**Line-following toy robot: product brief**

**Who and why**
- For children from about five, who set the robot on a black line and watch it find its way.
- We sell it with our own printed track puzzles. Children also draw their own tracks with a marker.
- It should read at once as a friendly robot character, with a face whose eyes light up. Arms and head can be posed by hand and stay put.

**Volume and cost**
- 200,000 a year.
- A cheap product. Cost decides wherever safety does not.
- We assemble and test on our own toy lines. Anything bought in should be a catalogue item.

**Performance**
- Follows a black line 4 to 10 mm wide on white, smooth card or paper.
- Runs at 80 to 130 mm/s on a straight, and does not slow noticeably as the cells run down.
- 6 V supply, about 0.2 W while running.
- At least half an hour on a set of cells.

**Size and mass**
- Fits a box insert 50 mm front to back, 65 mm wide and 80 mm tall.
- Under 50 g with cells.

**Safety and abuse**
- Indoor use, with paper dust about.
- Head, arms and anything else that sticks out take a 70 N pull or push.
- The head takes a 0.34 N m twist.
- Survives a fall from 850 mm.
- Cells are an ordinary shop type. A child cannot reach them without a tool, and nothing comes loose from the closure when it is opened.

**Open**
- Layout, materials, processes and suppliers.

## Design

**What the brief turns into**

The robot weighs about 0.4 N, so driving takes very little force. A child's hand, at 70 N, sets the size of necks, flanges and bearings. The box and the 50 g limit decide the cells, and the speed band decides the gearing.

**Cells first, because they are the heaviest choice**

Four AAA cells give 6 V but weigh about 46 g, which leaves 4 g for the robot. Two lithium coin cells are light, but they sag badly at a steady 35 mA. Four LR44 cells weigh 4 × 2.4 = 9.6 g. They lie in two stacks of two in the torso's back, where a door can reach them. Half an hour at an estimated 35 mA takes 17.5 mAh of their rated 150 mAh.

A regulator holds motors and sensors at 2.5 V, so the speed stays level while the cells fall from 6 V. With fresh cells it wastes more than half the motors' share of the energy, which I accept for steady running.

**Steering with two motors and no processor**

One motor would need a steering mechanism. Two motors, one to each wheel, steer by stopping one side. Two phototransistors stand 14 mm apart with an infrared emitter between them. A 10 mm line reaches 5 mm from its middle and each 3 mm lens begins at 5.5 mm, so both see white when the robot is centred.

A microcontroller could do the logic, but it needs programming on the line. A dual comparator is enough: a motor stops while its side's signal is under half of the other's, and the robot swings back to the line. A trimmer evens out the two sensors at assembly. A line under both sensors is driven across.

**Getting 5,900 rpm down to a toy's pace**

The motors are 6 × 10 mm coreless types. If their 0.8 mm shafts rubbed directly on the tyres, the robot would run at 5,900/60 × π × 0.8 = 247 mm/s, far too fast. Two equal gear stages of about 5.9 to 1 would put a 53-tooth gear on the axle. At module 0.3 that is 15.9 mm across, larger than the 12 mm wheel.

Three stages fit: 9 to 34, 10 to 38 and 10 to 24 teeth, or 34.5 to 1. The wheel turns at 171 rpm and the robot runs at 171/60 × π × 12 = 107 mm/s.

At 60% efficiency each wheel has 0.02 × 34.5 × 0.6 = 0.41 mN m running and 1.76 mN m at stall. Even if the whole 0.4 N slid on the skids at a friction of 0.3, each wheel would need 0.4 × 0.3 × 6 / 2 = 0.36 mN m.

Acetal gears mesh with nylon ones, so no pair runs like on like. They are moulded, as 200,000 robots need 1.6 million of them a year. A closed acetal case keeps paper dust out.

**A wheel bearing that reaches under the tyre**

A bearing that ended at the gear case would leave the tyre's load overhanging, and the axle would tilt in its play. The wheel is dished instead, and the bearing tube runs into it, to 12.0 mm from the middle of the robot. The tyre's middle is at 11.7 mm. If a child leans 70 N on the two wheels, the tube sees 35 N × 4.9 mm on a section modulus of 5.1 mm³, or 34 MPa, half of acetal's yield. All 70 N on one wheel would give 67 MPa, so the tube must be thicker.

**Standing on two wheels and two skids**

The wheels sit 6 mm behind the middle, and two acetal domes slide in front. A castor would drag less, but it adds a pivot and needs room to swing beside the sensors. Skids both front and rear could lift the driving wheels off uneven card, so the two rear heels stand 0.7 mm clear and only limit tipping.

The price is sensitivity to the surface. I estimate the centre of mass 26 mm up and 11 mm behind the skids. Smooth card should be fine, but where the skids' friction passes 11/26 = 0.42, a sudden stop can tip the robot forward.

**One seam that closes round the arms and the neck**

Base and torso could be separate mouldings, but then arms and head need fixings of their own. I split the body into front and rear halves on the plane that holds the shoulder and neck axes. Four screws from behind close it and trap three flanges at once. O-rings squeezed by 0.2 mm give the friction that holds a pose.

The halves are ABS with 1.3 mm walls, injection moulded, with the front half's seats and bosses open straight back. Bosses are cored down to the wall to avoid sink marks.

The arms are semi-rigid PVC, so they bend before they break. A 70 N pull along the forearm puts 70/6.6 = 11 MPa on the 2.9 mm wrist. It also bends the upper arm, which has to give and come back; that is to be tested.

**Head, antennae and wires**

The head is also two ABS halves, solvent welded round the antennae's feet. The neck is hollow, 7.0 mm outside and 4.6 mm inside, so a straight 70 N pull on the head gives 70/21.9 = 3.2 MPa. Two leads pass through it, and wedges stop it at 25° each way so that they cannot wind up. A sideways 70 N at the crown can bend the neck to 70 × 16/27.4 = 41 MPa; the collar's support has to be worked out.

A 0.34 N m twist puts 79 N on those wedges: 22 MPa if both share it, but 44 MPa, about the yield of ABS, if one takes it all.

The antennae are nylon. Their thinnest section, 2.54 mm beside the ball, sees 14 MPa in straight tension. They lean, though, so an upward pull first bends the stalk into line. On the right one that means 70 × 3.6/1.9 = 133 MPa, past nylon's yield: the stalk and its root in the roof must be thicker.

**A door that keeps its screw**

Three hooks hold the lower edge and an M2 screw holds the top. The screw's thread is wound once through a 1.7 mm hole, and its 1.4 mm waist then floats there. It can back out 3.5 mm and leaves its brass insert after 2.9 mm, so the door opens with the screw still in it.

**Boards, leads and order of assembly**

The control board stands in the torso in front of the cells, and the sensor board lies over the skids. Thirteen thin leads connect the boards, motors, switch and eyes. Three sockets on the control board open left, right and up, where fingers reach while the front is off.

1. Build the gearbox, then screw it to the chassis with switch, shroud and sensor board.
2. Fit insert and contacts in the rear half, slide in the chassis, solder the control board to the contacts and plug in the motors' and the chassis' leads.
3. Lay in the arms and the finished head, plug in the eyes' leads, and screw on the front.
4. Load the cells and close the door.

For service, four screws open the body. The control board comes out only by unsoldering, which I accept in a cheap toy.

**Check against the brief**

- Size: met, 45.2 mm deep, 55.5 mm wide over the arms, 69.9 mm tall.
- Mass: met by estimate, about 40 g.
- Speed: met by calculation, 107 mm/s; its steadiness as cells drain is to be tested.
- Line 4 to 10 mm: geometry suits it, with only 0.5 mm a side at 10 mm; to be tested on tracks.
- Marker-drawn tracks: not shown. Many dye-based black inks reflect at 940 nm; supply a carbon-black marker or change to visible-light sensors.
- Supply: met, 6 V. Power is an estimated 6 × 0.035 = 0.21 W, about the target.
- Half an hour: to be tested, as small cells give less than their rating at this drain.
- Lit eyes: met with fresh cells; the two LEDs are in series on the unregulated supply and dim as it falls. Near 4 V they go out while the motors still run, so they must be wired in parallel. Holding a pose: to be tested.
- 70 N pull and push: to be tested once antennae and bearing tubes are thicker, above all on the arms, the leaning antennae and the 1.2 mm chassis plate.
- 0.34 N m twist: to be tested; it depends on both wedges sharing. For one to hold alone, wedges and flange must be taller than 1.9 mm.
- 850 mm fall: to be tested, also that the cell door stays shut.
- Cells: met in design, an ordinary type behind a captive screw.
- Paper dust: gears enclosed; life to be tested.
- Catalogue parts: mostly met; the short-threaded door screw may need a special order, as may the gear pins, longer than ISO 2338 lists at 1 mm. The buyer has still to be asked.
- Cost: not costed.

One more weakness: pushing the robot along at 1 m/s would spin the rotors at about 55,000 rpm. A Zener diode protects the electronics, but the motors' life under this is to be tested.

design.py (build123d, millimetres) builds the pieces and their assembly, and ends with product, the parts list, where each made piece names the folder of its shop programs. Its other words: bodies: what moves as one, the first standing still; joins: how the copies of a body hold; joints: a tree, each at 0 in the pose drawn; holds_by: the pair that keeps a setting, or hand, or load; stops: copies that meet at the end of a range; couples: gears, screws, belts and cables; rolls: how it runs on the floor; cables: drawn only; order: each copy with the way it comes from, and how far; show: about six seconds of the product at work; along: threaded on before the wire is fixed; yearly: how many are made in a year; spec: the ratings, loads, sizes and flows of such a product; turn: leaves its place by turning; drives: what moves each axis. Part 1 of 2:

FILE: design.py
"""Drawbot, a line-following toy robot. X is forward, Y its left, Z up."""
from functools import cache
from math import acos, atan2, copysign, cos, degrees, hypot, pi, radians, sin, tan

from build123d import *


SIDES = (-1, 1)  # right, left
WALL, RIB, DRAFT, CORE_DRAFT = 1.3, 0.9, 1.0, 0.6
SCREW_D, SCREW_L, SCREW_PILOT, SCREW_CLEAR, SCREW_GRIP = 1.7, 6, 1.3, 2.0, 1.3

# Base: a slightly squared oval; rows are height and how far the flank has drawn in
BASE_LENGTH, BASE_WIDTH, BASE_FULLNESS = 45.2, 42.6, 2.3
BASE_ROWS = [(9, 0), (11.3, 0.55), (13.5, 1.65), (15.5, 3.15), (17.4, 5.0), (19.1, 7.1)]
RIM_Z, LEDGE_Z = 4.4, 18.9
WAIST = (12.4, 12.7)  # half axes of the opening into the torso
LINE_Z, LINE_DIP, LINE_WIDTH, LINE_DEPTH = 13.1, 1.8, 0.4, 0.3
LINE_DIP_Y = (7.4, 9.3)
PANEL = [(6.4, 12.5), (7.9, 13.7), (7.1, 15.4)]  # half outline, y and z
HUB_Z, HUB_R, HUB_Y, HUB_DOME = 8.1, 5.5, 21.9, 0.7
HUB_FLAT_R, HUB_EYE_R, HUB_EYE_DEPTH = 3.2, 1.7, 0.2
HUB_CORE = [(4.0, 20.9), (5.8, 19.3)]  # radius and y of the steps that hollow wheel and arch
ARCH_R, ARCH_FOOT, ARCH_Y, ARCH_LEAN = 7.1, 7.7, 21.2, 4

# Torso: rows are height, half depth and half width at the centres of the edge radii
EDGE_R, FLANK_DROP = 1.8, 0.3  # the flanks' crease lies that much under the chest's
TORSO_ROWS = [(20.0, 12.3, 14.6), (23.9, 13.7, 17.2), (41.3, 9.8, 11.6)]
CHEST_SLOPE = atan2(TORSO_ROWS[1][1] - TORSO_ROWS[2][1], TORSO_ROWS[2][0] - TORSO_ROWS[1][0])
FLANK_SLOPE = atan2(TORSO_ROWS[1][2] - TORSO_ROWS[2][2], TORSO_ROWS[2][0] - TORSO_ROWS[1][0])
KEYPAD_W, KEYPAD_H, KEYPAD_Z, KEYPAD_X, KEYPAD_T = 21, 14, 28.2, 11.6, 1.2
KEY, KEY_COLUMNS, KEY_PITCH, KEY_TOP, KEYPAD_STEP = (3.4, 3.2), (2.4, 6.4), 3.6, 3.1, 0.4  # two blocks of six keys
KEYPAD_PEGS, PEG_D = [(-9.2, -3.6), (9.2, -1.8)], 1.6  # offset, so that it fits one way up
BADGE_Y, BADGE_Z, BADGE_R, BADGE_H = 10.0, 38.8, 2.6, 0.6
BODY_SCREWS = [(s * y, z) for y, z in ((16.7, 10.0), (7.2, 39.4)) for s in SIDES]
BOSS_D, SLEEVE_D, SLEEVE_BORE, SPIGOT = 3.6, 5.6, 3.5, 1.0
LUG_X, LUG_Y, LUG_W, LUG_PLAY = 16.8, 11.1, 3.0, 0.15  # the lugs that hold the chassis

# Shoulders and arms
SHOULDER_Z, SHOULDER_RING_R, SHOULDER_RING_H = 38.8, 4.0, 1.3
PLAY, CORD, SQUEEZE = 0.2, 1.0, 0.2  # running clearance on a diameter; the friction O-rings' section, and how far it is squeezed
ARM_SEAT_Y, ARM_FLANGE_D, ARM_FLANGE_T, ARM_STUB_D, ARM_STUB_L = 13.0, 6.0, 1.1, 3.0, 1.45
ARM_STUB_Y = ARM_SEAT_Y - PLAY / 4 - ARM_FLANGE_T
ARM_D, FOREARM_D = (4.2, 3.5), (3.4, 2.9)
ELBOW_D, ELBOW_L, ELBOW_EYE_D, ELBOW_EYE_DEPTH = 5.0, 5.0, 3.0, 0.9
CLAW_R, CLAW_T, CLAW_W, CLAW_OPEN = 3.9, 1.8, 4.6, 1.6
RIGHT_ELBOW_Y, RIGHT_FOREARM, RIGHT_FOREARM_ANGLE, RIGHT_CLAW_ANGLE = 26.3, 8.7, -90, -104
LEFT_STUB_Y, LEFT_UPPER_ARM, LEFT_UPPER_ANGLE, LEFT_FOREARM, LEFT_FOREARM_ANGLE = 17.1, 8.9, 44, 7.9, 111
LEFT_SWING = 111  # until the claw meets the torso

# Neck and head
COLLAR_R, NECK_Z = 6.1, 45.2
NECK_D, NECK_BORE, NECK_LIP, NECK_FLANGE_D, NECK_FLANGE_T = 7.0, 4.6, 2.2, 9.6, 1.9
NECK_TURN, NECK_STOP_ANGLE = 25, 15
NECK_END = -NECK_LIP - PLAY - NECK_FLANGE_T
FOLD_R, FOLD_PITCH, FOLD_Z, FOLD_LEAN = 5.9, 2.2, -0.8, 8
HEAD_W, HEAD_H, HEAD_D, HEAD_EDGE_R, HEAD_DRAFT = 27.0, 13.6, 20.4, 1.7, 1.5
HEAD_Y, HEAD_Z, HEAD_LEAN = -2.2, 9.1, 12.5
BIG_EYE, BIG_RING_R, BIG_RING_H, IRIS_R, IRIS_DOME = (-4.7, -0.5), 5.6, 1.0, 4.1, 0.6
SMALL_EYE, SMALL_RING_R, SMALL_RING_H, SMALL_CUP_R = (8.7, -1.1), 3.45, 0.8, 2.2
LED_D, LED_L, LED_BORE, LED_SLEEVE_D, EYE_LEAD, PUPIL_SEAT, SMALL_EYE_SEAT = 3.0, 5.15, 3.1, 5.1, 2.5, -2.4, -3.1  # T-1 lamps; their seats lie behind the face
HEAD_PINS, ROOF = [(-9.3, 1.8), (2.9, -0.6)], 1.8  # roof and floor are thicker, to bear a pull on an antenna
ANTENNA_Y, ANTENNA_SPLAY, ANTENNA_L, ANTENNA_D, BALL_D = 5.6, 32, 5.2, 2.6, 5.7
ANTENNA_NECK, ANTENNA_FLARE, ANTENNA_FOOT = (2.8, 3.4), 0.4, (5.4, 5.4, 1.5)  # an oval neck, as stout as the stalk's root
CRADLE_ROOM, CRADLE_LEAD_IN = (0.2, 0.15, 0.3), 0.3  # beside and under an antenna's foot, and the corners' radius
CRADLE_RELIEF_D = 3.6  # clears the gate's scar under the foot

# Cells: two wells, each for two LR44 (IEC 60086), plus end first in the left one and last in the right one
CELL_D, CELL_H, CELL_X = 11.6, 5.4, -10.7
WELL_D, WELL_Y, WELL_Z, WELL_WALL, WELL_FLOOR, WELL_MOUTH_X, WELL_LEAD_IN = 11.9, 6.55, 30.1, 1.05, 1.2, -10.6, (1.0, 1.5)
CONTACT_T, CONTACT_R, CONTACT_SIZE, CONTACT_TAB_W, CONTACT_TAB_UP, CONTACT_FOLD = 0.3, 0.3, (6, 7), 1.2, 4.3, 1.4
DIMPLE_D, DIMPLE_H = 1.6, 0.3  # within the flat of the minus cap, 3.8 across
WELL_FLOOR_X = CELL_X + 2 * CELL_H + DIMPLE_H + CONTACT_T
SIGN, SIGN_H, SIGN_OUT = (2.2, 0.6), 0.2, 4.4  # a stroke of the polarity marks
LINK_T, LINK_R, LINK_PLATE, LINK_ROOT, LINK_WIDTHS = 0.1, 0.6, (2.6, 6.8), 1.5, (5.4, 2.2)
LINK_FINGER, LINK_RISE, LINK_TAIL, LINK_FALL, LINK_TAPER = 4.2, 3, 0.8, 20, (1.8, 5.4)
LINK_RAMP, LINK_CLIMB = 0.8, 25  # from a finger's knee up to its crest

# Cell door: three hooks along its lower edge and a captive screw in its ear
DOOR_T, DOOR_R, DOOR_BEVEL, DOOR_EAR_R, DOOR_GAP = 1.8, 6.45, 15, 3.3, 0.1
DOOR_CORNER_Y, DOOR_CORNER_R, DOOR_RIB_Z, DOOR_STUD_D, DOOR_STUD_PITCH = 13.7, 1.6, 26.2, 1.2, 4.2
HOOKS, HOOK_X, HOOK_DEPTH, HOOK_T = [(-12.1, 3.0), (0, 5.2), (12.1, 3.0)], -13.8, 1.0, 1.4  # y and width of each
HOOK_Z = WELL_Z - DOOR_R * cos(CHEST_SLOPE)
CELL_STOP, CELL_STOP_D, CELL_STOP_GAP = (2.7, 3.1), 1.6, 0.3  # from the cell's axis: one toward the screw, one toward a hook
DOOR_SCREW_Z, DOOR_SEAT_X, EAR_X, EAR_BOSS_D, EAR_HOLE = 37.9, -11.3, -9.8, 4.9, 1.7
CAPTIVE_D, CAPTIVE_L, CAPTIVE_THREAD, CAPTIVE_WAIST = 2, 8, 3, 1.4  # it floats 3.5, and leaves the insert after 2.9
INSERT_X, INSERT_D, INSERT_L, INSERT_HOLE, INSERT_FLANGE = -6.2, 3.0, 3, 2.92, (4.2, 0.5)  # the knurl, 3.3 across, is drawn at its root

# Chassis, skids and sensors
SKID_X, SKID_Y, SKID_D, SKID_TIP_R = 10.4, 9.8, 6.8, 2.7
CHASSIS_Z, CHASSIS_T, SHROUD_T = 5.8, 1.2, 1.15
DECK_Z = CHASSIS_Z + CHASSIS_T
CHASSIS_KEY = (19.0, 7.0)  # a rib in the rear half and a notch, so that it fits one way round
HEEL_X, HEEL_Y, HEEL_D, HEEL_CLEAR = -15.2, 8.2, 3.2, 0.7
EMITTER, RECEIVERS = (16.5, 0), [(15.0, s * 7.0) for s in SIDES]  # they straddle a line of 10
OPTO_L, TUBE_D, TUBE_Z, SENSOR_SCREW = 4.6, 4.9, 3.45, (12.4, -1.0)  # the screw stands clear of the trimmer
RECEIVER_SEAT, RECEIVER_TUBE_D = (4.1, 1.3), 5.6  # the seat takes a T-1 flange, and the tube widens up to it
SWITCH_X, SWITCH_BODY, SWITCH_KNOB, SWITCH_TRAVEL, SWITCH_PITCH, SWITCH_PIN = -17.4, (3.7, 8.6, 3.5), 1.5, 2.0, 2.5, 2.0  # SS12D00

# Drive: three spur stages to each wheel, 34.5 to 1
MODULE, PRESSURE_ANGLE, SHIFT, BACKLASH = 0.3, 20, 0.4, 0.06
MOTOR_TEETH, FIRST_TEETH, SECOND_TEETH, PINION_TEETH, OUTPUT_TEETH = 9, 34, 38, 10, 24
TYRE_D, TYRE_W, TYRE_T, TYRE_STRETCH, TREAD_GROOVES, WHEEL_Y = 12, 3.4, 1.4, 0.12, 30, 10.0
AXLE_X, AXLE_D, AXLE_Y, AXLE_L, PIN_D, FIRST_PIN_L, SECOND_PIN_L = -6, 1.5, 3.9, 10.6, 1.0, 12, 16
BEARING_Y, BEARING_PLAY, WHEEL_HUB_D = 12.0, 0.07, 3.2  # the bearing reaches into the wheel, past the middle of its tyre
MOTOR_D, MOTOR_L, MOTOR_Y, SHAFT_D, SHAFT_L = 6, 10, 2.9, 0.8, 2.6
FACE, FIRST_Y, SECOND_Y, END_PLAY, GEAR_BORE = 1.4, 0.3, 2.1, 0.1, PIN_D + 0.06
GATE_D, GATE_ROOM = 1.7, 0.5  # the scar on a gear's hub, and the recess that it turns in
CASE_WALL, CASE_Y, BAY_Y, CASE_GAP = 1.0, 4.0, 5.8, 0.3
CASE_SCREW, MOUNT_X, MOUNT_Y, MOTOR_POST = (-3, 19.8), 1.5, 7.8, (3.0, 1.5, 3.8)

# Boards and plugs (JST SH)
BOARD_T, BOARD_X, BOARD_Z, BOARD_W, BOARD_H, BOARD_CORNER = 1.0, 3.6, 28.75, 25, 17, 2.0
BOARD_PEGS, BOARD_RESTS = ([(s * 10.2, up) for s in SIDES] for up in (5.0, -2.3))
SENSOR_BOARD_Z = DECK_Z + SHROUD_T
SENSOR_BOARD = [(10.0, 9.0), (17.6, 9.0), (19.8, 5.0)]  # half outline
SENSOR_PADS = [(11.6, y) for y in (-6.9, -4.2, 4.2, 6.9)]
SOCKET_L, SOCKET_H, SOCKET_DEPTH, SOCKET_INSET, PLUG_L, PLUG_PITCH = 4.25, 2.95, 3.0, 0.75, 5.0, 1.0
# The middle of each socket's mouth, its turn and its ways: they open left, right and up, where the open body leaves room for fingers
SOCKETS = {"chassis": ((BOARD_W / 2 - SOCKET_INSET, -3.55), 90, 6), "motors": ((SOCKET_INSET - BOARD_W / 2, -4.55), 270, 4), "eyes": ((0, BOARD_H / 2 - SOCKET_INSET), 180, 2)}
WIRE_D, WIRE_BEND, LEAD_PITCH, LEAD_HOLE, WIRE_HOLE, TAB_HOLE = 0.55, 1.8, 2.54, 0.9, 0.6, 1.6


def toward(start, length, angle):
    return start[0] + length * cos(radians(angle)), start[1] + length * sin(radians(angle))


def centres(teeth, other):
    return MODULE * (teeth + other) / 2


# The shafts as x and z, each at its centre distance and an angle from the one before
STAGE_ANGLES = (102, 0, 11)
AXLE = (AXLE_X, TYRE_D / 2)
SECOND_PIN = toward(AXLE, centres(OUTPUT_TEETH, PINION_TEETH), STAGE_ANGLES[0])
FIRST_PIN = toward(SECOND_PIN, centres(SECOND_TEETH, PINION_TEETH), STAGE_ANGLES[1])
MOTOR = toward(FIRST_PIN, centres(FIRST_TEETH, MOTOR_TEETH), STAGE_ANGLES[2])
# The centres of a spring finger's three bends: at its root, over its knee, and under its crest
LINK_BENDS = [(LINK_ROOT, LINK_R + LINK_T)]
LINK_BENDS.append(toward(LINK_BENDS[0], LINK_FINGER, LINK_RISE))
LINK_BENDS.append(toward(toward(LINK_BENDS[1], 2 * LINK_R + LINK_T, LINK_CLIMB - 90), LINK_RAMP, LINK_CLIMB))
LINK_X = CELL_X - LINK_BENDS[2][1] - LINK_R - LINK_T
HEAD_PLACE = Pos(0, HEAD_Y, HEAD_Z) * Rot(HEAD_LEAN, 0, 0)
ON_FLOOR = (Align.CENTER, Align.CENTER, Align.MIN)


def across(x):
    """The plane at x, with y and z as its axes."""
    return Plane.YZ.offset(x)


def drafted(z, way):
    """A level plane at the seam that rises (way 1) or falls (way -1) by the draft toward +X."""
    return Plane((0, 0, z), x_dir=(0, 1, 0), z_dir=(-way * tan(radians(DRAFT)), 0, 1))


def chest_x(z):
    low, depth, _ = TORSO_ROWS[1]
    return depth + EDGE_R / cos(CHEST_SLOPE) - (z - low) * tan(CHEST_SLOPE)


def flank_y(z):
    low, _, width = TORSO_ROWS[1]
    return width + EDGE_R / cos(FLANK_SLOPE) - (z - low + FLANK_DROP) * tan(FLANK_SLOPE)


def rod(start, end, d, end_d=None):
    """A round bar from point to point, tapered if it has a second diameter."""
    way = Vector(end) - Vector(start)
    seat = Plane(start, z_dir=way)
    if end_d in (None, d):
        return Solid.make_cylinder(d / 2, way.length, seat)
    return Solid.make_cone(d / 2, end_d / 2, way.length, seat)


def post(at, x0, x1, d, draft=CORE_DRAFT):
    """A boss or core pin along X that has d at x0 and grows by its draft toward x1."""
    return rod((x0, *at), (x1, *at), d, d + 2 * abs(x1 - x0) * tan(radians(draft)))


def turned(profile, radii=()):
    """A solid of revolution about Z from (r, z) corners; radii rounds corners by their index."""
    with BuildPart() as part:
        with BuildSketch(Plane.XZ) as section:
            Polygon(*profile, align=None)
            for index, radius in radii:
                fillet(section.vertices().sort_by_distance(profile[index])[0], radius)
        revolve(axis=Axis.Z)
    return part.part


def hull(circles):
    """The outline that a band takes round (centre, radius) circles, listed anticlockwise."""
    pairs = list(zip(circles, circles[1:] + circles[:1]))
    ways = [degrees(atan2(b[1] - a[1], b[0] - a[0]) - acos((ra - rb) / hypot(b[0] - a[0], b[1] - a[1]))) for (a, ra), (b, rb) in pairs]
    with BuildSketch() as outline:
        with BuildLine():
            for k, ((a, ra), (b, rb)) in enumerate(pairs):
                wrap = (ways[k] - ways[k - 1]) % 360
                ThreePointArc(*(toward(a, ra, ways[k] - wrap * f) for f in (1, 0.5, 0)))
                Line(toward(a, ra, ways[k]), toward(b, rb, ways[k]))
        make_face()
    return outline.sketch


def both_sides(half):
    """A closed outline from its corners on one side of the first axis' zero."""
    return [*half, *((-u, v) for u, v in reversed(half))]


# ---------------------------------------------------------------- body


def base_points(inset, angles):
    a, b, power = BASE_LENGTH / 2 - inset, BASE_WIDTH / 2 - inset, BASE_FULLNESS
    reach = lambda t: (abs(cos(t) / a) ** power + abs(sin(t) / b) ** power) ** (-1 / power)
    return [toward((0, 0), reach(radians(angle)), angle) for angle in angles]


@cache
def base_body(inset):
    """The front half of the base, that much inside its skin and not yet cut at the rim."""
    with BuildPart() as body:
        for k, (z, drawn_in) in enumerate(BASE_ROWS):
            below, above = BASE_ROWS[max(k - 1, 0)], BASE_ROWS[min(k + 1, len(BASE_ROWS) - 1)]
            slope = (above[1] - below[1]) / (above[0] - below[0]) if k else 0
            with BuildSketch(Plane.XY.offset(z)):
                with BuildLine():
                    flank = Spline(*base_points(drawn_in + inset * hypot(1, slope), range(-105, 106, 15)))
                    Line(flank @ 1, flank @ 0)
                make_face()
        loft()
        extrude(body.faces().sort_by(Axis.Z)[0], amount=BASE_ROWS[0][0] - 1)
        split(bisect_by=Plane.YZ)
        split(bisect_by=drafted(LEDGE_Z - inset, -1), keep=Keep.BOTTOM)
    return body.part


@cache
def torso_body(inset):
    """The front half of the torso, that much inside its skin: a faceted core, grown by the edge radius."""
    lean = tan(radians(DRAFT))
    with BuildPart() as body:
        with Locations((-3, 0, 0)):
            Box(20, 40, 50, align=(Align.MIN, Align.CENTER, Align.MIN))
        split(bisect_by=drafted(TORSO_ROWS[0][0], 1))
        split(bisect_by=drafted(TORSO_ROWS[-1][0], -1), keep=Keep.BOTTOM)
        for (z0, depth0, width0), (z1, depth1, width1) in zip(TORSO_ROWS, TORSO_ROWS[1:]):
            split(bisect_by=Plane((depth0, 0, z0), z_dir=(z1 - z0, 0, depth0 - depth1)), keep=Keep.BOTTOM)
            for side in SIDES:
                flank = Plane((0, side * width0, z0 - FLANK_DROP), z_dir=(lean * (z1 - z0), side * (z1 - z0), width0 - width1))
                split(bisect_by=flank, keep=Keep.BOTTOM)
        offset(amount=EDGE_R - inset, kind=Kind.ARC)
        split(bisect_by=Plane.YZ)
    return body.part


def hub_rooms(inset):
    """The hollows behind both dummy wheels and their arches, that much inside the skin."""
    more, lean = WALL - inset, tan(radians(2 * DRAFT))
    (eye, deep), (arch, shallow) = ((r + more, y + more) for r, y in HUB_CORE)
    room = turned([(0, 16), (arch, 16), (arch, shallow), (eye, shallow + (arch - eye) * lean), (eye, deep), (0, deep + eye * lean)])
    return [Pos(0, 0, HUB_Z) * Rot(-90 * side, 0, 0) * Rot(0, 0, 180) * room for side in SIDES]


@cache
def body_inside(inset):
    """Base, waist and torso as one, that much inside the skin."""
    with BuildPart() as room:
        with BuildSketch(Plane.XY.offset(LEDGE_Z - 3)):
            Ellipse(*(half + WALL - inset for half in WAIST))
        extrude(amount=6)
        add(hub_rooms(inset))
        split(bisect_by=Plane.YZ)
        add([base_body(inset), torso_body(inset)])
    return room.part


def trim_lines(front):
    """The groove round the base; in front it dips under a sunk panel."""
    inner, outer = LINE_DIP_Y
    path = [(inner, LINE_Z - LINE_DIP), (outer, LINE_Z)] * front + [(BASE_WIDTH / 2 + 1, LINE_Z)]
    path = [*((-y, z) for y, z in reversed(path)), *path]
    with BuildPart() as lines:
        with BuildSketch(across(3)):
            Polygon(*((y, z - LINE_WIDTH / 2) for y, z in path), *((y, z + LINE_WIDTH / 2) for y, z in reversed(path)), align=None)
            if front:
                Polygon(*both_sides(PANEL), align=None)
        extrude(amount=BASE_LENGTH / 2)
        add(base_body(LINE_DEPTH), mode=Mode.SUBTRACT)
    return lines.part


@cache
def dummy_wheel():
    """The arch and the dummy wheel on the left flank: a dome with a flat face and a shallow eye."""
    root, foot = 15.5, RIM_Z - 1
    face = Plane((0, ARCH_Y, HUB_Z), z_dir=(tan(radians(2 * DRAFT)), 1, tan(radians(ARCH_LEAN))))
    with BuildPart() as wheel:
        with BuildSketch(Plane.XZ.offset(-root)):
            add(hull([((0, HUB_Z), ARCH_R), ((0, foot - 3), ARCH_FOOT + 0.3)]))
        extrude(amount=-8)
        split(bisect_by=face, keep=Keep.BOTTOM)
        fillet(wheel.faces().sort_by(Axis.Y)[-1].edges(), 0.7)
        split(bisect_by=drafted(RIM_Z, 1))
        with BuildSketch(Plane.YZ):
            with BuildLine():
                top, eye = HUB_Y + HUB_DOME, HUB_Z + HUB_EYE_R
                crown = (top - 0.05, HUB_Z + HUB_FLAT_R)
                Polyline(crown, (top, eye), (top - HUB_EYE_DEPTH, eye - 0.3), (top - HUB_EYE_DEPTH + 0.05, HUB_Z), (root, HUB_Z), (root, HUB_Z + HUB_R), (HUB_Y - 0.6, HUB_Z + HUB_R))
                RadiusArc((HUB_Y - 0.6, HUB_Z + HUB_R), (HUB_Y + 0.1, HUB_Z + HUB_R - 0.6), 0.8)
                RadiusArc((HUB_Y + 0.1, HUB_Z + HUB_R - 0.6), crown, 6)
            make_face()
        revolve(axis=Axis((0, 0, HUB_Z), (0, 1, 0)))
        split(bisect_by=Plane.YZ)
    return wheel.part


def shoulder_seat(side):
    """The O-ring's seat, the flange's pocket and the bore of one arm."""
    ring, flange, bore = ARM_STUB_D / 2 + CORD - SQUEEZE, ARM_FLANGE_D / 2 + PLAY, (ARM_D[0] + PLAY) / 2
    floor, step = ARM_STUB_Y - ARM_STUB_L - 0.4, ARM_STUB_Y - 0.15
    seat = turned([(0, floor), (ring, floor), (ring, step), (flange, step), (flange, ARM_SEAT_Y), (bore, ARM_SEAT_Y), (bore, ARM_SEAT_Y + 4.5), (0, ARM_SEAT_Y + 5.5)])
    return Pos(0, 0, SHOULDER_Z) * Rot(-90 * side, 0, 0) * seat


def neck_seat():
    """The flange's room, the bore and the O-ring's seat."""
    room, bore, ring = NECK_FLANGE_D / 2 + PLAY, (NECK_D + PLAY) / 2, NECK_D / 2 + CORD - SQUEEZE
    low, lip, floor = NECK_END - 0.3, -NECK_LIP, -CORD - PLAY
    return Pos(0, 0, NECK_Z) * turned([(0, low), (room, low), (room, lip), (bore, lip), (bore, floor), (ring, floor), (ring, 1), (0, 2)])


def pivot_ribs(low):
    """Ribs whose ends squeeze the arms' O-rings, and the wedge, down to low, that stops the neck."""
    nose, heel = (toward((0, 0), radius, NECK_STOP_ANGLE) for radius in (NECK_D / 2 + 0.35, NECK_FLANGE_D / 2 + 0.4))
    with BuildPart() as ribs:
        with BuildSketch(across(0)):
            with Locations(*((y + copysign(4.4, y), SHOULDER_Z) for y, _ in BODY_SCREWS[2:])):
                Rectangle(6, 1.3)
        extrude(amount=14, taper=-CORE_DRAFT)
        with BuildSketch(across(heel[0])):
            with Locations((0, low)):
                Rectangle(2 * heel[1], 4, align=(Align.CENTER, Align.MIN))
        extrude(amount=8, taper=-CORE_DRAFT)
        add(body_inside(WALL / 2), mode=Mode.INTERSECT)
        add([shoulder_seat(side) for side in SIDES], mode=Mode.SUBTRACT)
        with BuildSketch(Plane.XY.offset(low)):
            Polygon((nose[0], -nose[1]), (heel[0], -heel[1]), heel, nose, align=None)
        extrude(amount=NECK_Z - NECK_LIP + 0.1 - low)
    return ribs.part


@cache
def body_shell(front):
    """One half of base and torso, on the +X side of the seam."""
    ring = turned([(0, -1), (SHOULDER_RING_R, -1), (SHOULDER_RING_R - 0.3, SHOULDER_RING_H), (0, SHOULDER_RING_H)], [(2, 1.1)])
    collar = turned([(0, NECK_Z - 3), (COLLAR_R, NECK_Z - 3), (COLLAR_R, NECK_Z), (0, NECK_Z)], [(2, 1.0)])
    with BuildPart() as shell:
        add(base_body(0))
        split(bisect_by=drafted(RIM_Z, 1))
        add(trim_lines(front), mode=Mode.SUBTRACT)
        add([dummy_wheel(), mirror(dummy_wheel(), Plane.XZ, mode=Mode.PRIVATE), torso_body(0), collar])
        for side in SIDES:
            add(Pos(0, side * flank_y(SHOULDER_Z), SHOULDER_Z) * Rot(-side * (90 - degrees(FLANK_SLOPE)), 0, 0) * ring)
        split(bisect_by=Plane.YZ)
        add([body_inside(WALL), neck_seat(), *map(shoulder_seat, SIDES)], mode=Mode.SUBTRACT)
    return shell.part


def chassis_lugs():
    """Two forks that take the chassis' edge between them."""
    with BuildPart() as lugs:
        with BuildSketch(across(LUG_X)):
            for low, high in ((RIM_Z - 1, CHASSIS_Z), (DECK_Z + LUG_PLAY, DECK_Z + 1.6)):
                with Locations(*((side * LUG_Y, (low + high) / 2) for side in SIDES)):
                    Rectangle(LUG_W, high - low)
        extrude(amount=5)
        chamfer(lugs.edges().filter_by(Axis.Y).group_by(Axis.X)[0].filter_by_position(Axis.Z, CHASSIS_Z - 0.1, DECK_Z + 0.2), 0.3)
        split(bisect_by=drafted(RIM_Z, 1))
    return lugs.part


def boss_rib(at):
    """Ties a screw boss to the nearest wall: the flank in the base, the roof in the torso."""
    y, z = at
    with BuildPart() as rib:
        with BuildSketch(across(0)):
            with Locations((y + copysign(3, y), z) if z < LEDGE_Z else (y, z + 3)):
                Rectangle(*((6, RIB) if z < LEDGE_Z else (RIB, 6)))
        extrude(amount=20, taper=-CORE_DRAFT)
    return rib.part


def pilot(at):
    """A front boss' hole, which cores it right down to the wall."""
    with BuildPart() as hole:
        add([body_inside(WALL), post(at, -SPIGOT, 1, SCREW_CLEAR)])
        add(rod((-SPIGOT, *at), (15, *at), SCREW_PILOT + 0.09, SCREW_PILOT - 0.22), mode=Mode.INTERSECT)
    return hole.part


def keypad_pocket(more=0.0):
    with BuildPart() as pocket:
        with BuildSketch(across(KEYPAD_X - more)):
            with Locations((0, KEYPAD_Z)):
                RectangleRounded(KEYPAD_W + PLAY + 2 * more, KEYPAD_H + PLAY + 2 * more, 0.35 + more)
        extrude(amount=6, taper=-DRAFT)
    return pocket.part


def board_pegs():
    return [(y, BOARD_Z + z) for y, z in BOARD_PEGS]


def make_body_front():
    chest = Plane((chest_x(BADGE_Z), BADGE_Y, BADGE_Z), x_dir=(0, 1, 0), z_dir=(cos(CHEST_SLOPE), 0, sin(CHEST_SLOPE)))
    with BuildPart() as inside:
        add(chassis_lugs())
        for at in BODY_SCREWS:
            add([post(at, 0, 20, BOSS_D - 0.2), boss_rib(at)])
        add(keypad_pocket(1.2))
        with BuildSketch(across(KEYPAD_X - 1.2)):  # closes the slit between pocket and floor
            with Locations((0, KEYPAD_Z - KEYPAD_H / 2 - 1.2)):
                Rectangle(KEYPAD_W, 1.2)
        extrude(amount=5, taper=-DRAFT)
        add([post(at, BOARD_X + BOARD_T + PLAY, 14, BOSS_D - 0.2) for at in board_pegs()])
        with BuildSketch(across(SKID_X + 1.6)):  # ribs over the skids take a hand's weight off the sensor board
            with Locations(*((side * LUG_Y, SENSOR_BOARD_Z + 0.1) for side in SIDES)):
                Rectangle(1.1, 10, align=(Align.CENTER, Align.MIN))
        extrude(amount=10, taper=-CORE_DRAFT)
        add(body_inside(WALL / 2), mode=Mode.INTERSECT)
    with BuildPart() as body:
        add([body_shell(True), inside.part, pivot_ribs(NECK_Z + NECK_END)])
        add([rod((-SPIGOT, *at), (0, *at), BOSS_D - 0.3, BOSS_D - 0.1) for at in BODY_SCREWS])
        add([pilot(at) for at in BODY_SCREWS], mode=Mode.SUBTRACT)
        add([post(at, KEYPAD_X - WALL, BOARD_X, PEG_D - 0.12) for at in board_pegs()], mode=Mode.SUBTRACT)
        add(keypad_pocket(), mode=Mode.SUBTRACT)
        add([rod((KEYPAD_X - 1.3, y, KEYPAD_Z + z), (KEYPAD_X, y, KEYPAD_Z + z), PEG_D + PLAY) for y, z in KEYPAD_PEGS], mode=Mode.SUBTRACT)
        add(chest * turned([(0, -0.9), (BADGE_R + 0.3, -0.9), (BADGE_R - 0.1, BADGE_H), (0, BADGE_H)], [(2, 0.25)]))
        with BuildSketch(chest.offset(BADGE_H)):  # the spanner on the badge
            Rectangle(2.2, 0.6)
            with GridLocations(2.4, 0, 2, 1):
                Circle(0.65)
            with GridLocations(3.6, 0, 2, 1):
                Rectangle(1.0, 0.5, mode=Mode.SUBTRACT)
        extrude(amount=-0.15, mode=Mode.SUBTRACT)
    return body.part


def back_plane():
    """The torso's back at the wells, looking outward."""
    return Plane((-chest_x(WELL_Z), 0, WELL_Z), x_dir=(0, -1, 0), z_dir=(-cos(CHEST_SLOPE), 0, sin(CHEST_SLOPE)))


def door_outline(radius):
    """Round both wells and out to the lower corners; the wells' axes lie on the first axis."""
    corner, up = DOOR_CORNER_R + radius - DOOR_R, DOOR_CORNER_R - DOOR_R
    return hull([((WELL_Y, 0), radius), ((-WELL_Y, 0), radius), ((-DOOR_CORNER_Y, up), corner), ((DOOR_CORNER_Y, up), corner)])


def door_plate(more=0.0):
    """The door's bevelled plate; with more, the recess that it lies in."""
    ear = (DOOR_SCREW_Z - WELL_Z) / cos(CHEST_SLOPE)
    with BuildPart() as plate:
        for height in (-DOOR_T, 2 if more else 0):
            wider = more + height * tan(radians(DOOR_BEVEL))
            with BuildSketch(back_plane().offset(height)):
                add(door_outline(DOOR_R + wider))
                add(hull([(at, DOOR_EAR_R + wider) for at in ((0, ear), (-WELL_Y / 2, 0), (WELL_Y / 2, 0))]))
        loft(ruled=True)
    return plate.part


def wells():
    return [(side * WELL_Y, WELL_Z) for side in SIDES]


def well_lead_ins():
    """A cone at each well's mouth, on the side toward the other well."""
    wider, deep = WELL_LEAD_IN
    with BuildPart() as cones:
        add([rod((WELL_MOUTH_X + deep, *at), (WELL_MOUTH_X - 0.3, *at), WELL_D + 0.2, WELL_D + 0.7 + 2 * wider) for at in wells()])
        with BuildSketch(across(WELL_MOUTH_X - 1)):
            with Locations((0, WELL_Z)):
                RectangleRounded(2 * WELL_Y, WELL_D, 0.5)
        extrude(amount=3, taper=DRAFT, mode=Mode.INTERSECT)
    return cones.part


def cell_bay(more=0.0):
    """The wells and their common mouth; with more, the walls round them."""
    deeper = more * WELL_FLOOR / WELL_WALL
    with BuildPart() as bay:
        with BuildSketch(across(WELL_MOUTH_X + deeper)):
            with Locations((0, WELL_Z)):
                add(door_outline(WELL_D / 2 + 0.25 + more))
        extrude(amount=-7, taper=-CORE_DRAFT)
        add([post(at, WELL_FLOOR_X + deeper, WELL_MOUTH_X - 1, WELL_D + 2 * more, DRAFT) for at in wells()])
    return bay.part


def hook_windows():
    with BuildPart() as windows:
        with BuildSketch(across(HOOK_X)):
            for y, width in HOOKS:
                with Locations((y, HOOK_Z + 0.15)):
                    Rectangle(width + 0.4, HOOK_DEPTH + 0.7, align=(Align.CENTER, Align.MAX))
        extrude(amount=4.5, taper=-3 * DRAFT)
    return windows.part


def door_screw_seat(more=0.0):
    """Room for the door's boss, and a funnel to the insert that rises as the screw's tip does when the door swings."""
    with BuildPart() as seat:
        for x, up, d in ((INSERT_X, 0.1, CAPTIVE_D + 0.4), (EAR_X, 1.2, CAPTIVE_D + 1)):
            with BuildSketch(across(x)):
                with Locations((0, DOOR_SCREW_Z + up / 2)):
                    SlotCenterToCenter(up, d + 2 * more, rotation=90)
        loft()
        add(post((0, DOOR_SCREW_Z), EAR_X + more, EAR_X - 6, EAR_BOSS_D + 0.7 + 2 * more))
    return seat.part


def counterbore(at):
    return post(at, -SPIGOT - SCREW_GRIP, -20, SLEEVE_BORE)


def counterbore_lips():
    """Blunts the knife edge where the lower counterbores break through the flank."""
    return [post((y + copysign(0.8, y), z), -10.8, -20, SLEEVE_BORE) for y, z in BODY_SCREWS[:2]]


def contact_tabs():
    return [(y, z + CONTACT_TAB_UP) for y, z in wells()]


def polarity_marks():
    """Plus on the left well's floor and minus on the right one's, at both sides of the contact."""
    with BuildPart() as marks:
        with BuildSketch(across(WELL_FLOOR_X)):
            for y, z in wells():
                with Locations((y, z)), GridLocations(2 * SIGN_OUT, 0, 2, 1):
                    Rectangle(*SIGN)
                    if y > 0:
                        Rectangle(*SIGN, rotation=90)
        extrude(amount=-SIGN_H)
    return marks.part


def make_body_rear():
    with BuildPart() as fixings:  # laid out on the +X side, like the shell
        add(chassis_lugs())
        for at in BODY_SCREWS:
            add([post(at, 0, 20, SLEEVE_D), boss_rib(at)])
        with BuildSketch(across(-SWITCH_X + 1)):  # holds the switch down
            with Locations((0, DECK_Z + SWITCH_BODY[2] + LUG_PLAY + 0.6)):
                Rectangle(SWITCH_BODY[1] - 2, 1.1)
        extrude(amount=4)
        with BuildSketch(across(CHASSIS_KEY[0])):
            with Locations((CHASSIS_KEY[1], CHASSIS_Z + CHASSIS_T / 2)):
                Rectangle(1.2, CHASSIS_T)
        extrude(amount=3)
        add(post((0, DOOR_SCREW_Z), -INSERT_X - INSERT_L + INSERT_FLANGE[1], 14, 2 * INSERT_D - 0.4))
        with BuildSketch(across(-EAR_X - 1.0)):  # backs the door's ear
            with Locations((0, DOOR_SCREW_Z + 1.5)):
                Rectangle(2 * BODY_SCREWS[-1][0], 7)
        extrude(amount=5)
        with BuildSketch(across(0)):  # ties the upper bosses to the wells
            with Locations(*((y, z - SLEEVE_D / 2 + 0.3) for y, z in BODY_SCREWS[2:])):
                Rectangle(SLEEVE_D - 1.4, 2.4)
        extrude(amount=14, taper=-CORE_DRAFT)
        add(body_inside(WALL / 2), mode=Mode.INTERSECT)
        add(neck_seat(), mode=Mode.SUBTRACT)
    with BuildPart() as bay:
        add(cell_bay(WELL_WALL))
        with BuildSketch(across(WELL_FLOOR_X + WELL_FLOOR)):  # joins the two wells
            with Locations((0, WELL_Z)):
                Rectangle(4, 6)
        extrude(amount=-12, taper=-CORE_DRAFT)
        split(bisect_by=back_plane().offset(-WALL / 2), keep=Keep.BOTTOM)
        split(bisect_by=Plane((HOOK_X - 0.5, 0, 0), z_dir=(1, 0, 0)))
    with BuildPart() as body:
        add([body_shell(False), fixings.part, pivot_ribs(DOOR_SCREW_Z + 2.4)])
        mirror(about=Plane.YZ, mode=Mode.REPLACE)
        add(bay.part)
        for at in board_pegs():
            add([post(at, BOARD_X, WELL_FLOOR_X + 0.5, BOSS_D - 0.6), rod((BOARD_X, *at), (BOARD_X + BOARD_T + 1.5, *at), PEG_D - PLAY, PEG_D - 0.35)])
        add([post((y, BOARD_Z + z), BOARD_X, WELL_FLOOR_X + 0.5, PEG_D) for y, z in BOARD_RESTS])
        add([cell_bay(), well_lead_ins(), door_plate(DOOR_GAP), door_screw_seat(), hook_windows(), *counterbore_lips()], mode=Mode.SUBTRACT)
        add(rod((INSERT_X, 0, DOOR_SCREW_Z), (INSERT_X + INSERT_L, 0, DOOR_SCREW_Z), INSERT_HOLE), mode=Mode.SUBTRACT)
        add(polarity_marks())
        for at in BODY_SCREWS:
            add([counterbore(at), rod((-3, *at), (0, *at), SCREW_CLEAR), rod((-SPIGOT, *at), (0, *at), BOSS_D - 0.3 + PLAY, BOSS_D - 0.1 + PLAY)], mode=Mode.SUBTRACT)
        with BuildSketch(across(WELL_FLOOR_X)):  # two slots place each contact
            with Locations(*wells()), GridLocations(0, 2 * CONTACT_TAB_UP - 0.5, 1, 2):
                Rectangle(CONTACT_TAB_W + 0.2, 1.0)
        extrude(amount=WELL_FLOOR, mode=Mode.SUBTRACT)
    return body.part


def keys():
    return [(side * across_by, row * KEY_PITCH) for side in SIDES for across_by in KEY_COLUMNS for row in (-1, 0, 1)]


def make_keypad():
    """Lies on its back, keys up."""
    with BuildPart() as keypad:
        with BuildSketch():
            RectangleRounded(KEYPAD_W, KEYPAD_H, 0.3)
        extrude(amount=KEYPAD_T)
        with BuildSketch(Plane.XY.offset(KEYPAD_T)):
            RectangleRounded(KEYPAD_W - 2, KEYPAD_H - 1.8, 0.3)
        extrude(amount=KEYPAD_STEP, taper=10)
        with BuildSketch(Plane.XY.offset(KEYPAD_T + KEYPAD_STEP)):
            with Locations(*keys()):
                RectangleRounded(*KEY, 0.3)
        extrude(amount=KEY_TOP - KEYPAD_T - KEYPAD_STEP, taper=4)
        with BuildSketch():  # each key is cored from behind
            with Locations(*keys()):
                Circle(0.6)
        extrude(amount=KEY_TOP - KEYPAD_T, taper=DRAFT, mode=Mode.SUBTRACT)
        add([rod((*at, 0), (*at, -KEYPAD_T), PEG_D, PEG_D - 0.1) for at in KEYPAD_PEGS])
    return keypad.part


def link_studs():
    return [(0, WELL_Z + side * DOOR_STUD_PITCH / 2) for side in SIDES]


def make_cell_door(staked=True):
    """Four pips catch the cells in a fall, before the spring is bent flat; a rib leads the blow to the hooks. Before staking its two studs are straight."""
    head_d, head_h, screw, stop_x = 2.0, 0.45, (0, DOOR_SCREW_Z), CELL_X - CELL_STOP_GAP
    with BuildPart() as pads:
        with BuildSketch(across(LINK_X)):
            with Locations((0, WELL_Z)):
                Rectangle(LINK_PLATE[0], LINK_PLATE[1] + 2)
        extrude(amount=-3.5, taper=-DRAFT)
        with BuildSketch(across(LINK_X)):
            with Locations((0, DOOR_RIB_Z)):
                Rectangle(2 * DOOR_CORNER_Y, RIB + 0.2)
        extrude(amount=-3.5, taper=-DRAFT)
        add(post(screw, EAR_X, EAR_X - 3, EAR_BOSS_D))
        add([post((y + way * copysign(CELL_STOP[0], y), z - way * CELL_STOP[1]), stop_x, stop_x - 4, CELL_STOP_D) for y, z in wells() for way in SIDES])
        split(bisect_by=back_plane().offset(-DOOR_T / 2), keep=Keep.BOTTOM)
    with BuildPart() as door:
        add([door_plate(), pads.part])
        face, low = HOOK_X + 0.05, HOOK_Z - HOOK_DEPTH
        for y, width in HOOKS:
            with BuildSketch(Plane.XZ.offset(-y)):
                Polygon((face - 0.7, HOOK_Z + 0.1), (face, HOOK_Z + 0.1), (face, low + 0.1), (face + 0.3, low - 0.2), (face + HOOK_T, low - 0.2), (face + HOOK_T, DOOR_RIB_Z), (face - 0.7, DOOR_RIB_Z), align=None)
            extrude(amount=width / 2, both=True)
        add([post(screw, DOOR_SEAT_X, DOOR_SEAT_X - 3, 4.2), rod((EAR_X, *screw), (DOOR_SEAT_X, *screw), EAR_HOLE)], mode=Mode.SUBTRACT)
        for at in link_studs():
            proud = 0 if staked else head_h * (head_d / DOOR_STUD_D) ** 2
            add(rod((LINK_X, *at), (LINK_X + LINK_T + proud, *at), DOOR_STUD_D))
            if staked:
                add(rod((LINK_X + LINK_T, *at), (LINK_X + LINK_T + head_h, *at), head_d))
    return door.part


def make_cell_link():
    """Joins the two stacks in series. Its tapered fingers are the springs, drawn as fitted; they follow cells from 5.0 to 5.4 high. A knee lifts each crest, so that it alone presses, opposite the contact's dimple. Lies on z = 0, fingers along X."""
    inner, outer, (wide, narrow) = LINK_R, LINK_R + LINK_T, LINK_WIDTHS
    foot = lambda radius: toward(LINK_BENDS[0], radius, LINK_RISE - 90)
    knee = lambda radius, slope: toward(LINK_BENDS[1], radius, slope - 90)
    crest = lambda radius, slope: toward(LINK_BENDS[2], radius, 90 + slope)
    tip = lambda radius: toward(crest(radius, -LINK_FALL), LINK_TAIL, -LINK_FALL)
    with BuildPart() as link:
        with BuildSketch(Plane.XZ):
            with BuildLine():
                Polyline((LINK_ROOT, LINK_T), (0, LINK_T), (0, 0), (LINK_ROOT, 0))
                RadiusArc((LINK_ROOT, 0), foot(outer), -outer)
                RadiusArc((LINK_ROOT, LINK_T), foot(inner), -inner)
                for radius, other in ((inner, outer), (outer, inner)):
                    Line(foot(other), knee(other, LINK_RISE))
                    RadiusArc(knee(other, LINK_RISE), knee(other, LINK_CLIMB), -other)
                    Line(knee(other, LINK_CLIMB), crest(radius, LINK_CLIMB))
                    RadiusArc(crest(radius, LINK_CLIMB), crest(radius, -LINK_FALL), radius)
                    Line(crest(radius, -LINK_FALL), tip(radius))
                Line(tip(inner), tip(outer))
            make_face()
        extrude(amount=wide / 2, both=True)
        with BuildSketch():
            half = [(0, wide), *zip(LINK_TAPER, LINK_WIDTHS), (2 * WELL_Y, narrow)]
            Polygon(*((x, -width / 2) for x, width in half), *((x, width / 2) for x, width in reversed(half)), align=None)
        extrude(amount=2, mode=Mode.INTERSECT)
        mirror(about=Plane.YZ)
        with BuildSketch():
            RectangleRounded(*LINK_PLATE, 0.5)
        extrude(amount=LINK_T)
        with GridLocations(0, DOOR_STUD_PITCH, 1, 2):
            Hole(DOOR_STUD_D / 2 + 0.05)
    return link.part


def make_cell_contact(folded=True):
    """Lies on a well's floor (z = 0 to its thickness), dimple up. One tab goes through floor and board; the other is folded over behind the floor."""
    t, inner, outer = CONTACT_T, CONTACT_TAB_UP - CONTACT_T / 2, CONTACT_TAB_UP + CONTACT_T / 2
    tab = BOARD_X + BOARD_T + 0.8 - WELL_FLOOR_X
    lug = WELL_FLOOR - CONTACT_R + pi / 2 * (CONTACT_R + t / 2) + CONTACT_FOLD - CONTACT_R
    fold = [(-outer, -WELL_FLOOR - t), (CONTACT_FOLD - inner, -WELL_FLOOR - t), (CONTACT_FOLD - inner, -WELL_FLOOR), (-inner, -WELL_FLOOR)]
    corners = [(inner, 0), (inner, -tab), (outer, -tab), (outer, t), (-outer, t), *(fold if folded else [(-outer, -lug), (-inner, -lug)]), (-inner, 0)]
    dimple = lambda low: Pos(0, 0, low) * turned([(0, 0), (DIMPLE_D / 2 + DIMPLE_H, 0), (DIMPLE_D / 2, DIMPLE_H), (0, DIMPLE_H)])
    with BuildPart() as contact:
        with BuildSketch(Plane.YZ) as side:
            Polygon(*corners, align=None)
            for inside, outside in [(0, 3), (-1, 4), *[(8, 5)] * folded]:
                fillet(side.vertices().sort_by_distance(corners[inside])[0], CONTACT_R)
                fillet(side.vertices().sort_by_distance(corners[outside])[0], CONTACT_R + t)
        extrude(amount=CONTACT_TAB_W / 2, both=True)
        with BuildSketch():
            RectangleRounded(*CONTACT_SIZE, 1.0)
        extrude(amount=t)
        add(dimple(t))
        add(dimple(0), mode=Mode.SUBTRACT)
    return contact.part


# ---------------------------------------------------------------- head, built on the collar's top


@cache
def head_box(inset):
    """The front half of the head's box, that much inside its skin."""
    lean, past = tan(radians(HEAD_DRAFT)), 2
    with BuildPart() as box:
        with BuildSketch(Plane.XY.offset(-past)):
            Rectangle(HEAD_W - 2 * HEAD_EDGE_R + 2 * past * lean, HEAD_H - 2 * HEAD_EDGE_R + 2 * past * lean)
        extrude(amount=past + HEAD_D / 2 - HEAD_EDGE_R, taper=HEAD_DRAFT)
        offset(amount=HEAD_EDGE_R - inset, kind=Kind.ARC)
        split(bisect_by=Plane.XY)
        if inset:
            for way in SIDES:
                split(bisect_by=Plane((0, way * (HEAD_H / 2 - inset * ROOF / WALL), 0), z_dir=(0, way, lean)), keep=Keep.BOTTOM)
    return HEAD_PLACE * Plane.YZ.location * box.part


def on_face(at):
    """A place on the head's face, looking forward."""
    return HEAD_PLACE * Pos(HEAD_D / 2, *at) * Plane.YZ.location


@cache
def head_room(inset):
    """The inside of the head and of its neck."""
    more, top = WALL - inset, HEAD_Z - 3
    bore, wide, low = NECK_BORE / 2 + more, NECK_BORE / 2 + 1.8 + more, NECK_END - 1
    with BuildPart() as room:
        add(turned([(0, low - 1), (bore, low), (bore, 1.2 - more), (wide, 2.4 - more), (wide, top), (0, top)]))
        split(bisect_by=Plane.YZ)
        add(head_box(inset))
    return room.part


def antenna_places():
    return [HEAD_PLACE * Pos(0, side * ANTENNA_Y, HEAD_H / 2) * Rot(0, 0, 90 - 90 * side) for side in SIDES]


def antenna_neck(more=0.0):
    """What passes through the roof, flared where it meets the foot; with more, the hole for it."""
    under = -ROOF - 0.12
    with BuildPart() as neck:
        for z, flare in ((under, ANTENNA_FLARE), (under + ANTENNA_FLARE, 0), (10 * more, 0)):
            with BuildSketch(Plane.XY.offset(z)):
                SlotOverall(*(size + 2 * (more + flare) for size in reversed(ANTENNA_NECK)), rotation=90)
        loft(ruled=True)
    return neck.part


def antenna_notches():
    return [place * antenna_neck(0.05) for place in antenna_places()]


def antenna_cradles():
    """A stirrup that hangs from the roof round each antenna's foot, and takes a push on the ball."""
    _, width, height = ANTENNA_FOOT
    beside, under, radius = CRADLE_ROOM
    floor = HEAD_H / 2 + antenna_neck().bounding_box().min.Z - height - under
    with BuildPart() as cradles:
        for wall, taper, mode in ((RIB, -CORE_DRAFT, Mode.ADD), (0, CORE_DRAFT, Mode.SUBTRACT)):
            with BuildSketch(across(0)):
                with Locations(*((side * ANTENNA_Y, floor - wall) for side in SIDES)):
                    RectangleRounded(width + 2 * (beside + wall), HEAD_H / 2 + 2 * wall, radius + wall, align=(Align.CENTER, Align.MIN))
            extrude(amount=(HEAD_D - WALL) / 2, taper=taper, mode=mode)
        chamfer([edge for mouth in cradles.faces().group_by(Axis.X)[0] for edge in mouth.inner_wires()[0].edges()], CRADLE_LEAD_IN)
        split(bisect_by=Plane.XY.offset(HEAD_H / 2 - WALL), keep=Keep.BOTTOM)
        with Locations(*((0, side * ANTENNA_Y, floor - RIB / 2) for side in SIDES)):
            Cylinder(CRADLE_RELIEF_D / 2, 2 * RIB, mode=Mode.SUBTRACT)
    return HEAD_PLACE * cradles.part


def bellows():
    """The two leaning folds of the neck."""
    waist = FOLD_R - 0.6
    with BuildPart() as folds:
        with BuildSketch(Plane.XZ):
            with BuildLine():
                Polyline((waist, 2 * FOLD_PITCH), (waist, 2 * FOLD_PITCH + 0.2), (0, 2 * FOLD_PITCH + 0.2), (0, 0), (waist, 0))
                for k in (0, 1):
                    ThreePointArc((waist, k * FOLD_PITCH), (FOLD_R, (k + 0.5) * FOLD_PITCH), (waist, (k + 1) * FOLD_PITCH))
            make_face()
        revolve(axis=Axis.Z)
    return Pos(0, 0, FOLD_Z) * Rot(FOLD_LEAN, 0, 180) * folds.part


@cache
def head_shell():
    """One half of head and neck, on the +X side of the seam."""
    under, notch = NECK_END + NECK_FLANGE_T, NECK_TURN + NECK_STOP_ANGLE
    stub = [(0, NECK_END), (NECK_FLANGE_D / 2, NECK_END), (NECK_FLANGE_D / 2, under), (NECK_D / 2, under), (NECK_D / 2, 1), (0, 1)]
    with BuildPart() as shell:
        add(bellows())
        split(bisect_by=Plane.XY.offset(0.03))
        add(turned(stub))
        split(bisect_by=Plane.YZ)
        add(head_box(0))
        add([head_room(WALL), *antenna_notches()], mode=Mode.SUBTRACT)
        add(antenna_cradles())
        with BuildSketch(Plane.XY.offset(NECK_END)):  # the notch in which the neck stop runs
            Polygon((0, 0), toward((0, 0), 7, -notch), toward((0, 0), 7, notch), align=None)
            Circle(NECK_D / 2, mode=Mode.SUBTRACT)
        extrude(amount=NECK_FLANGE_T, mode=Mode.SUBTRACT)
    return shell.part


def head_posts(d):
    return [HEAD_PLACE * post(at, 0, HEAD_D / 2 - WALL / 2, d) for at in HEAD_PINS]


def eye_openings():
    """The seat of the large eye, and the cup and bore of the small one."""
    back, sleeve = SMALL_EYE_SEAT - 0.5, (LED_SLEEVE_D + PLAY) / 2
    big = turned([(0, back), (sleeve, back), (sleeve, -0.3), (IRIS_R + PLAY / 2, -0.3), (IRIS_R + PLAY / 2 + 0.05, 2), (0, 2)])
    small = turned([(0, back), (LED_BORE / 2 - 0.02, back), (LED_BORE / 2 + 0.02, 0.1), (SMALL_CUP_R - 0.2, 0.2), (SMALL_CUP_R, SMALL_RING_H + 0.1), (0, SMALL_RING_H + 0.1)])
    return [on_face(BIG_EYE) * big, on_face(SMALL_EYE) * small]

def make_head_front():
    with BuildPart() as head:
        add([head_shell(), *head_posts(BOSS_D - 0.2)])
        for at, radius, height in ((BIG_EYE, BIG_RING_R, BIG_RING_H), (SMALL_EYE, SMALL_RING_R, SMALL_RING_H)):
            add(on_face(at) * turned([(0, -1.1), (radius, -1.1), (radius - 0.05, height), (0, height)], [(2, 0.65)]))
        add(on_face(BIG_EYE) * rod((0, 0, -WALL - 0.3), (0, 0, -1), 2 * IRIS_R + 0.6))
        add(HEAD_PLACE * post(SMALL_EYE, HEAD_D / 2 + SMALL_EYE_SEAT, HEAD_D / 2 - 0.5, LED_SLEEVE_D))
        add(eye_openings(), mode=Mode.SUBTRACT)
        add([HEAD_PLACE * post(at, HEAD_D / 2 - WALL, 0, PEG_D - 0.13) for at in HEAD_PINS], mode=Mode.SUBTRACT)
    return head.part


def make_head_rear():
    with BuildPart() as head:
        add([head_shell(), *head_posts(PEG_D + 0.3)])
        mirror(about=Plane.YZ, mode=Mode.REPLACE)
        add([HEAD_PLACE * rod((0, *at), (3, *at), PEG_D - 0.05, PEG_D - 0.2) for at in HEAD_PINS])
    return head.part


def make_large_eye():
    """The yellow iris; z = 0 is the head's face."""
    back, rim = PUPIL_SEAT, BIG_RING_H - 0.2
    with BuildPart() as eye:
        with BuildSketch(Plane.XZ):
            with BuildLine():
                crown = (LED_BORE / 2, rim + IRIS_DOME)
                Polyline(crown, (crown[0] + 0.04, back), (LED_SLEEVE_D / 2 - 0.05, back), (LED_SLEEVE_D / 2, -0.3), (IRIS_R, -0.3), (IRIS_R, rim))
                RadiusArc((IRIS_R, rim), crown, -12)
            make_face()
        revolve(axis=Axis.Z)
    return eye.part


def make_antenna():
    """Stands on the head's roof and leans toward +Y."""
    ball = (0, *toward((0, 0), ANTENNA_L, 90 - ANTENNA_SPLAY))
    root = (0, *toward((0, 0), -2, 90 - ANTENNA_SPLAY))
    neck = antenna_neck()
    with BuildPart() as antenna:
        add(rod(root, ball, ANTENNA_D + 0.2, ANTENNA_D - 0.2))
        split(bisect_by=Plane.XY)
        with Locations(ball):
            Sphere(BALL_D / 2)
        add(neck)
        with Locations((0, 0, neck.bounding_box().min.Z)):
            Box(*ANTENNA_FOOT, align=(Align.CENTER, Align.CENTER, Align.MAX))
    return antenna.part


# ---------------------------------------------------------------- arms, built about the shoulders' axis


def claw():
    """Lies flat about its centre, wrist toward -X."""
    with BuildPart() as hand:
        with BuildSketch() as outline:
            Circle(CLAW_R)
            with Locations((0.4, 0)):
                Circle(CLAW_R - CLAW_T + 0.1, mode=Mode.SUBTRACT)
            with Locations((CLAW_OPEN, 0)):
                Rectangle(CLAW_R, 2 * CLAW_R, align=(Align.MIN, Align.CENTER), mode=Mode.SUBTRACT)
            fillet(outline.vertices().group_by(Axis.X)[-1], 0.45)
        extrude(amount=CLAW_W / 2, both=True)
        chamfer(hand.edges().filter_by(Plane.XY), 0.2)
    return hand.part


def arm(side, stub_y, elbow, forearm, angle, claw_angle):
    """Root, upper arm, elbow and claw in the plane x = 0; y is counted outward."""
    at = lambda point: (0, side * point[0], point[1])
    end, seat, wrist = ARM_STUB_Y - ARM_STUB_L, ARM_STUB_Y + ARM_FLANGE_T, toward(elbow, forearm, angle)
    stub, flange, shoulder = ARM_STUB_D / 2, ARM_FLANGE_D / 2, ARM_D[0] / 2
    bead = [(0, end), (stub, end), (stub + 0.25, end + 0.25), (stub, end + 0.35)]  # keeps the O-ring on
    root = [*bead, (stub, ARM_STUB_Y), (flange, ARM_STUB_Y), (flange, seat), (shoulder, seat), (shoulder, stub_y), (0, stub_y)]
    eye, half = ELBOW_EYE_D / 2, ELBOW_L / 2
    barrel = [(0, half - ELBOW_EYE_DEPTH), (eye - 0.1, half - ELBOW_EYE_DEPTH), (eye, half), (ELBOW_D / 2 - 0.05, half), (ELBOW_D / 2, 0)]
    with BuildPart() as limb:
        add(Rot(-90 * side, 0, 0) * turned(root))
        add(rod(at((stub_y, 0)), at(elbow), ARM_D[0] - 0.1 * bool(elbow[1]), ARM_D[1]))
        if elbow[1]:
            with Locations(at((stub_y, 0))):
                Sphere(shoulder + 0.05)
        add(rod(at(elbow), at(wrist), *FOREARM_D))
        add(Pos(at(elbow)) * Rot(0, 90, 0) * Rot(0, 0, 20) * turned([*barrel, *((r, -z) for r, z in barrel[-2::-1])], [(3, 0.35), (5, 0.35)]))
        add(Plane(at(toward(wrist, CLAW_R - 0.8, claw_angle)), x_dir=at(toward((0, 0), 1, claw_angle)), z_dir=(1, 0, 0)) * claw())
        for way in SIDES:
            add(rod(Vector(at(elbow)) + (way * (half - ELBOW_EYE_DEPTH), 0, 0), Vector(at(elbow)) + (way * half, 0, 0), 2 * eye - 0.3), mode=Mode.SUBTRACT)
    return limb.part


def make_right_arm():
    return arm(-1, ARM_SEAT_Y + 3.1, (RIGHT_ELBOW_Y, 0), RIGHT_FOREARM, RIGHT_FOREARM_ANGLE, RIGHT_CLAW_ANGLE)


def make_left_arm():
    return arm(1, LEFT_STUB_Y, toward((LEFT_STUB_Y, 0), LEFT_UPPER_ARM, LEFT_UPPER_ANGLE), LEFT_FOREARM, LEFT_FOREARM_ANGLE, LEFT_FOREARM_ANGLE)


# ---------------------------------------------------------------- drive; X forward, Y up, Z outward from the middle


def tip_radius(teeth):
    """Pinions are shifted out and their tips shortened, the motor's most; wheels are shifted in."""
    addendum = {MOTOR_TEETH: SHIFT + 0.85, PINION_TEETH: SHIFT + 0.95}.get(teeth, 1 - SHIFT)
    return MODULE * (teeth / 2 + addendum)


def gear_outline(teeth):
    """Involute teeth, the first on +X."""
    shift, pressure = SHIFT if teeth < 17 else -SHIFT, radians(PRESSURE_ANGLE)
    pitch, tip = MODULE * teeth / 2, tip_radius(teeth)
    base, root = pitch * cos(pressure), pitch - MODULE * (1.25 - shift)
    involute = lambda angle: tan(angle) - angle
    thickness = MODULE * (pi / 2 + 2 * shift * tan(pressure)) - BACKLASH / 2
    half = lambda r: degrees(thickness / 2 / pitch + involute(pressure) - involute(acos(min(base / r, 1))))
    low = max(base, root)
    radii = (low, low + 0.45 * (tip - low), tip)
    with BuildSketch() as outline:
        with BuildLine():
            for k in range(teeth):
                at = lambda r, way, more=0: toward((0, 0), r, 360 * (k + more) / teeth + way * half(r))
                for way in SIDES:
                    ThreePointArc(*(at(r, way) for r in radii))
                    if root < low:
                        Line(at(root, way), at(low, way))
                Line(at(tip, -1), at(tip, 1))
                Line(at(root, 1), at(root, -1, 1))
        make_face()
    return outline.sketch


def compound_gear(teeth, wheel_y, end_y):
    """A wheel with a pinion outboard of it and a thrust hub at each end; runs free on its pin."""
    with BuildPart() as gear:
        extrude(Plane.XY.offset(wheel_y) * gear_outline(teeth), amount=FACE)
        extrude(Plane.XY.offset(wheel_y + FACE) * gear_outline(PINION_TEETH), amount=end_y - 0.15 - wheel_y - FACE)
        add([rod((0, 0, END_PLAY / 2), (0, 0, wheel_y), 2.8), rod((0, 0, wheel_y), (0, 0, end_y), 2.4)])
        add(turned([(0, 0), (GEAR_BORE / 2 + 0.25, 0), (GEAR_BORE / 2, 0.25), (GEAR_BORE / 2, end_y), (0, end_y)]), mode=Mode.SUBTRACT)
    return gear.part


def make_first_gear():
    return compound_gear(FIRST_TEETH, FIRST_Y, CASE_Y - END_PLAY)


def make_second_gear():
    return compound_gear(SECOND_TEETH, SECOND_Y, BAY_Y - END_PLAY)


def make_output_gear():
    bore = AXLE_D / 2 - 0.02
    with BuildPart() as gear:
        extrude(Plane.XY.offset(AXLE_Y) * gear_outline(OUTPUT_TEETH), amount=FACE)
        add(rod((0, 0, AXLE_Y), (0, 0, BAY_Y - END_PLAY), 3.6))
        add(turned([(0, 0), (bore, 0), (bore, BAY_Y - 0.3), (bore + 0.3, BAY_Y), (0, BAY_Y)]), mode=Mode.SUBTRACT)
    return gear.part


def make_motor_pinion():
    bore, end = SHAFT_D / 2 - 0.01, FIRST_Y + FACE + 0.6
    with BuildPart() as pinion:
        extrude(Plane.XY.offset(GATE_ROOM) * gear_outline(MOTOR_TEETH), amount=end - GATE_ROOM)
        add(turned([(0, 0), (bore, 0), (bore, end - 0.15), (bore + 0.15, end), (0, end)]), mode=Mode.SUBTRACT)
    return pinion.part
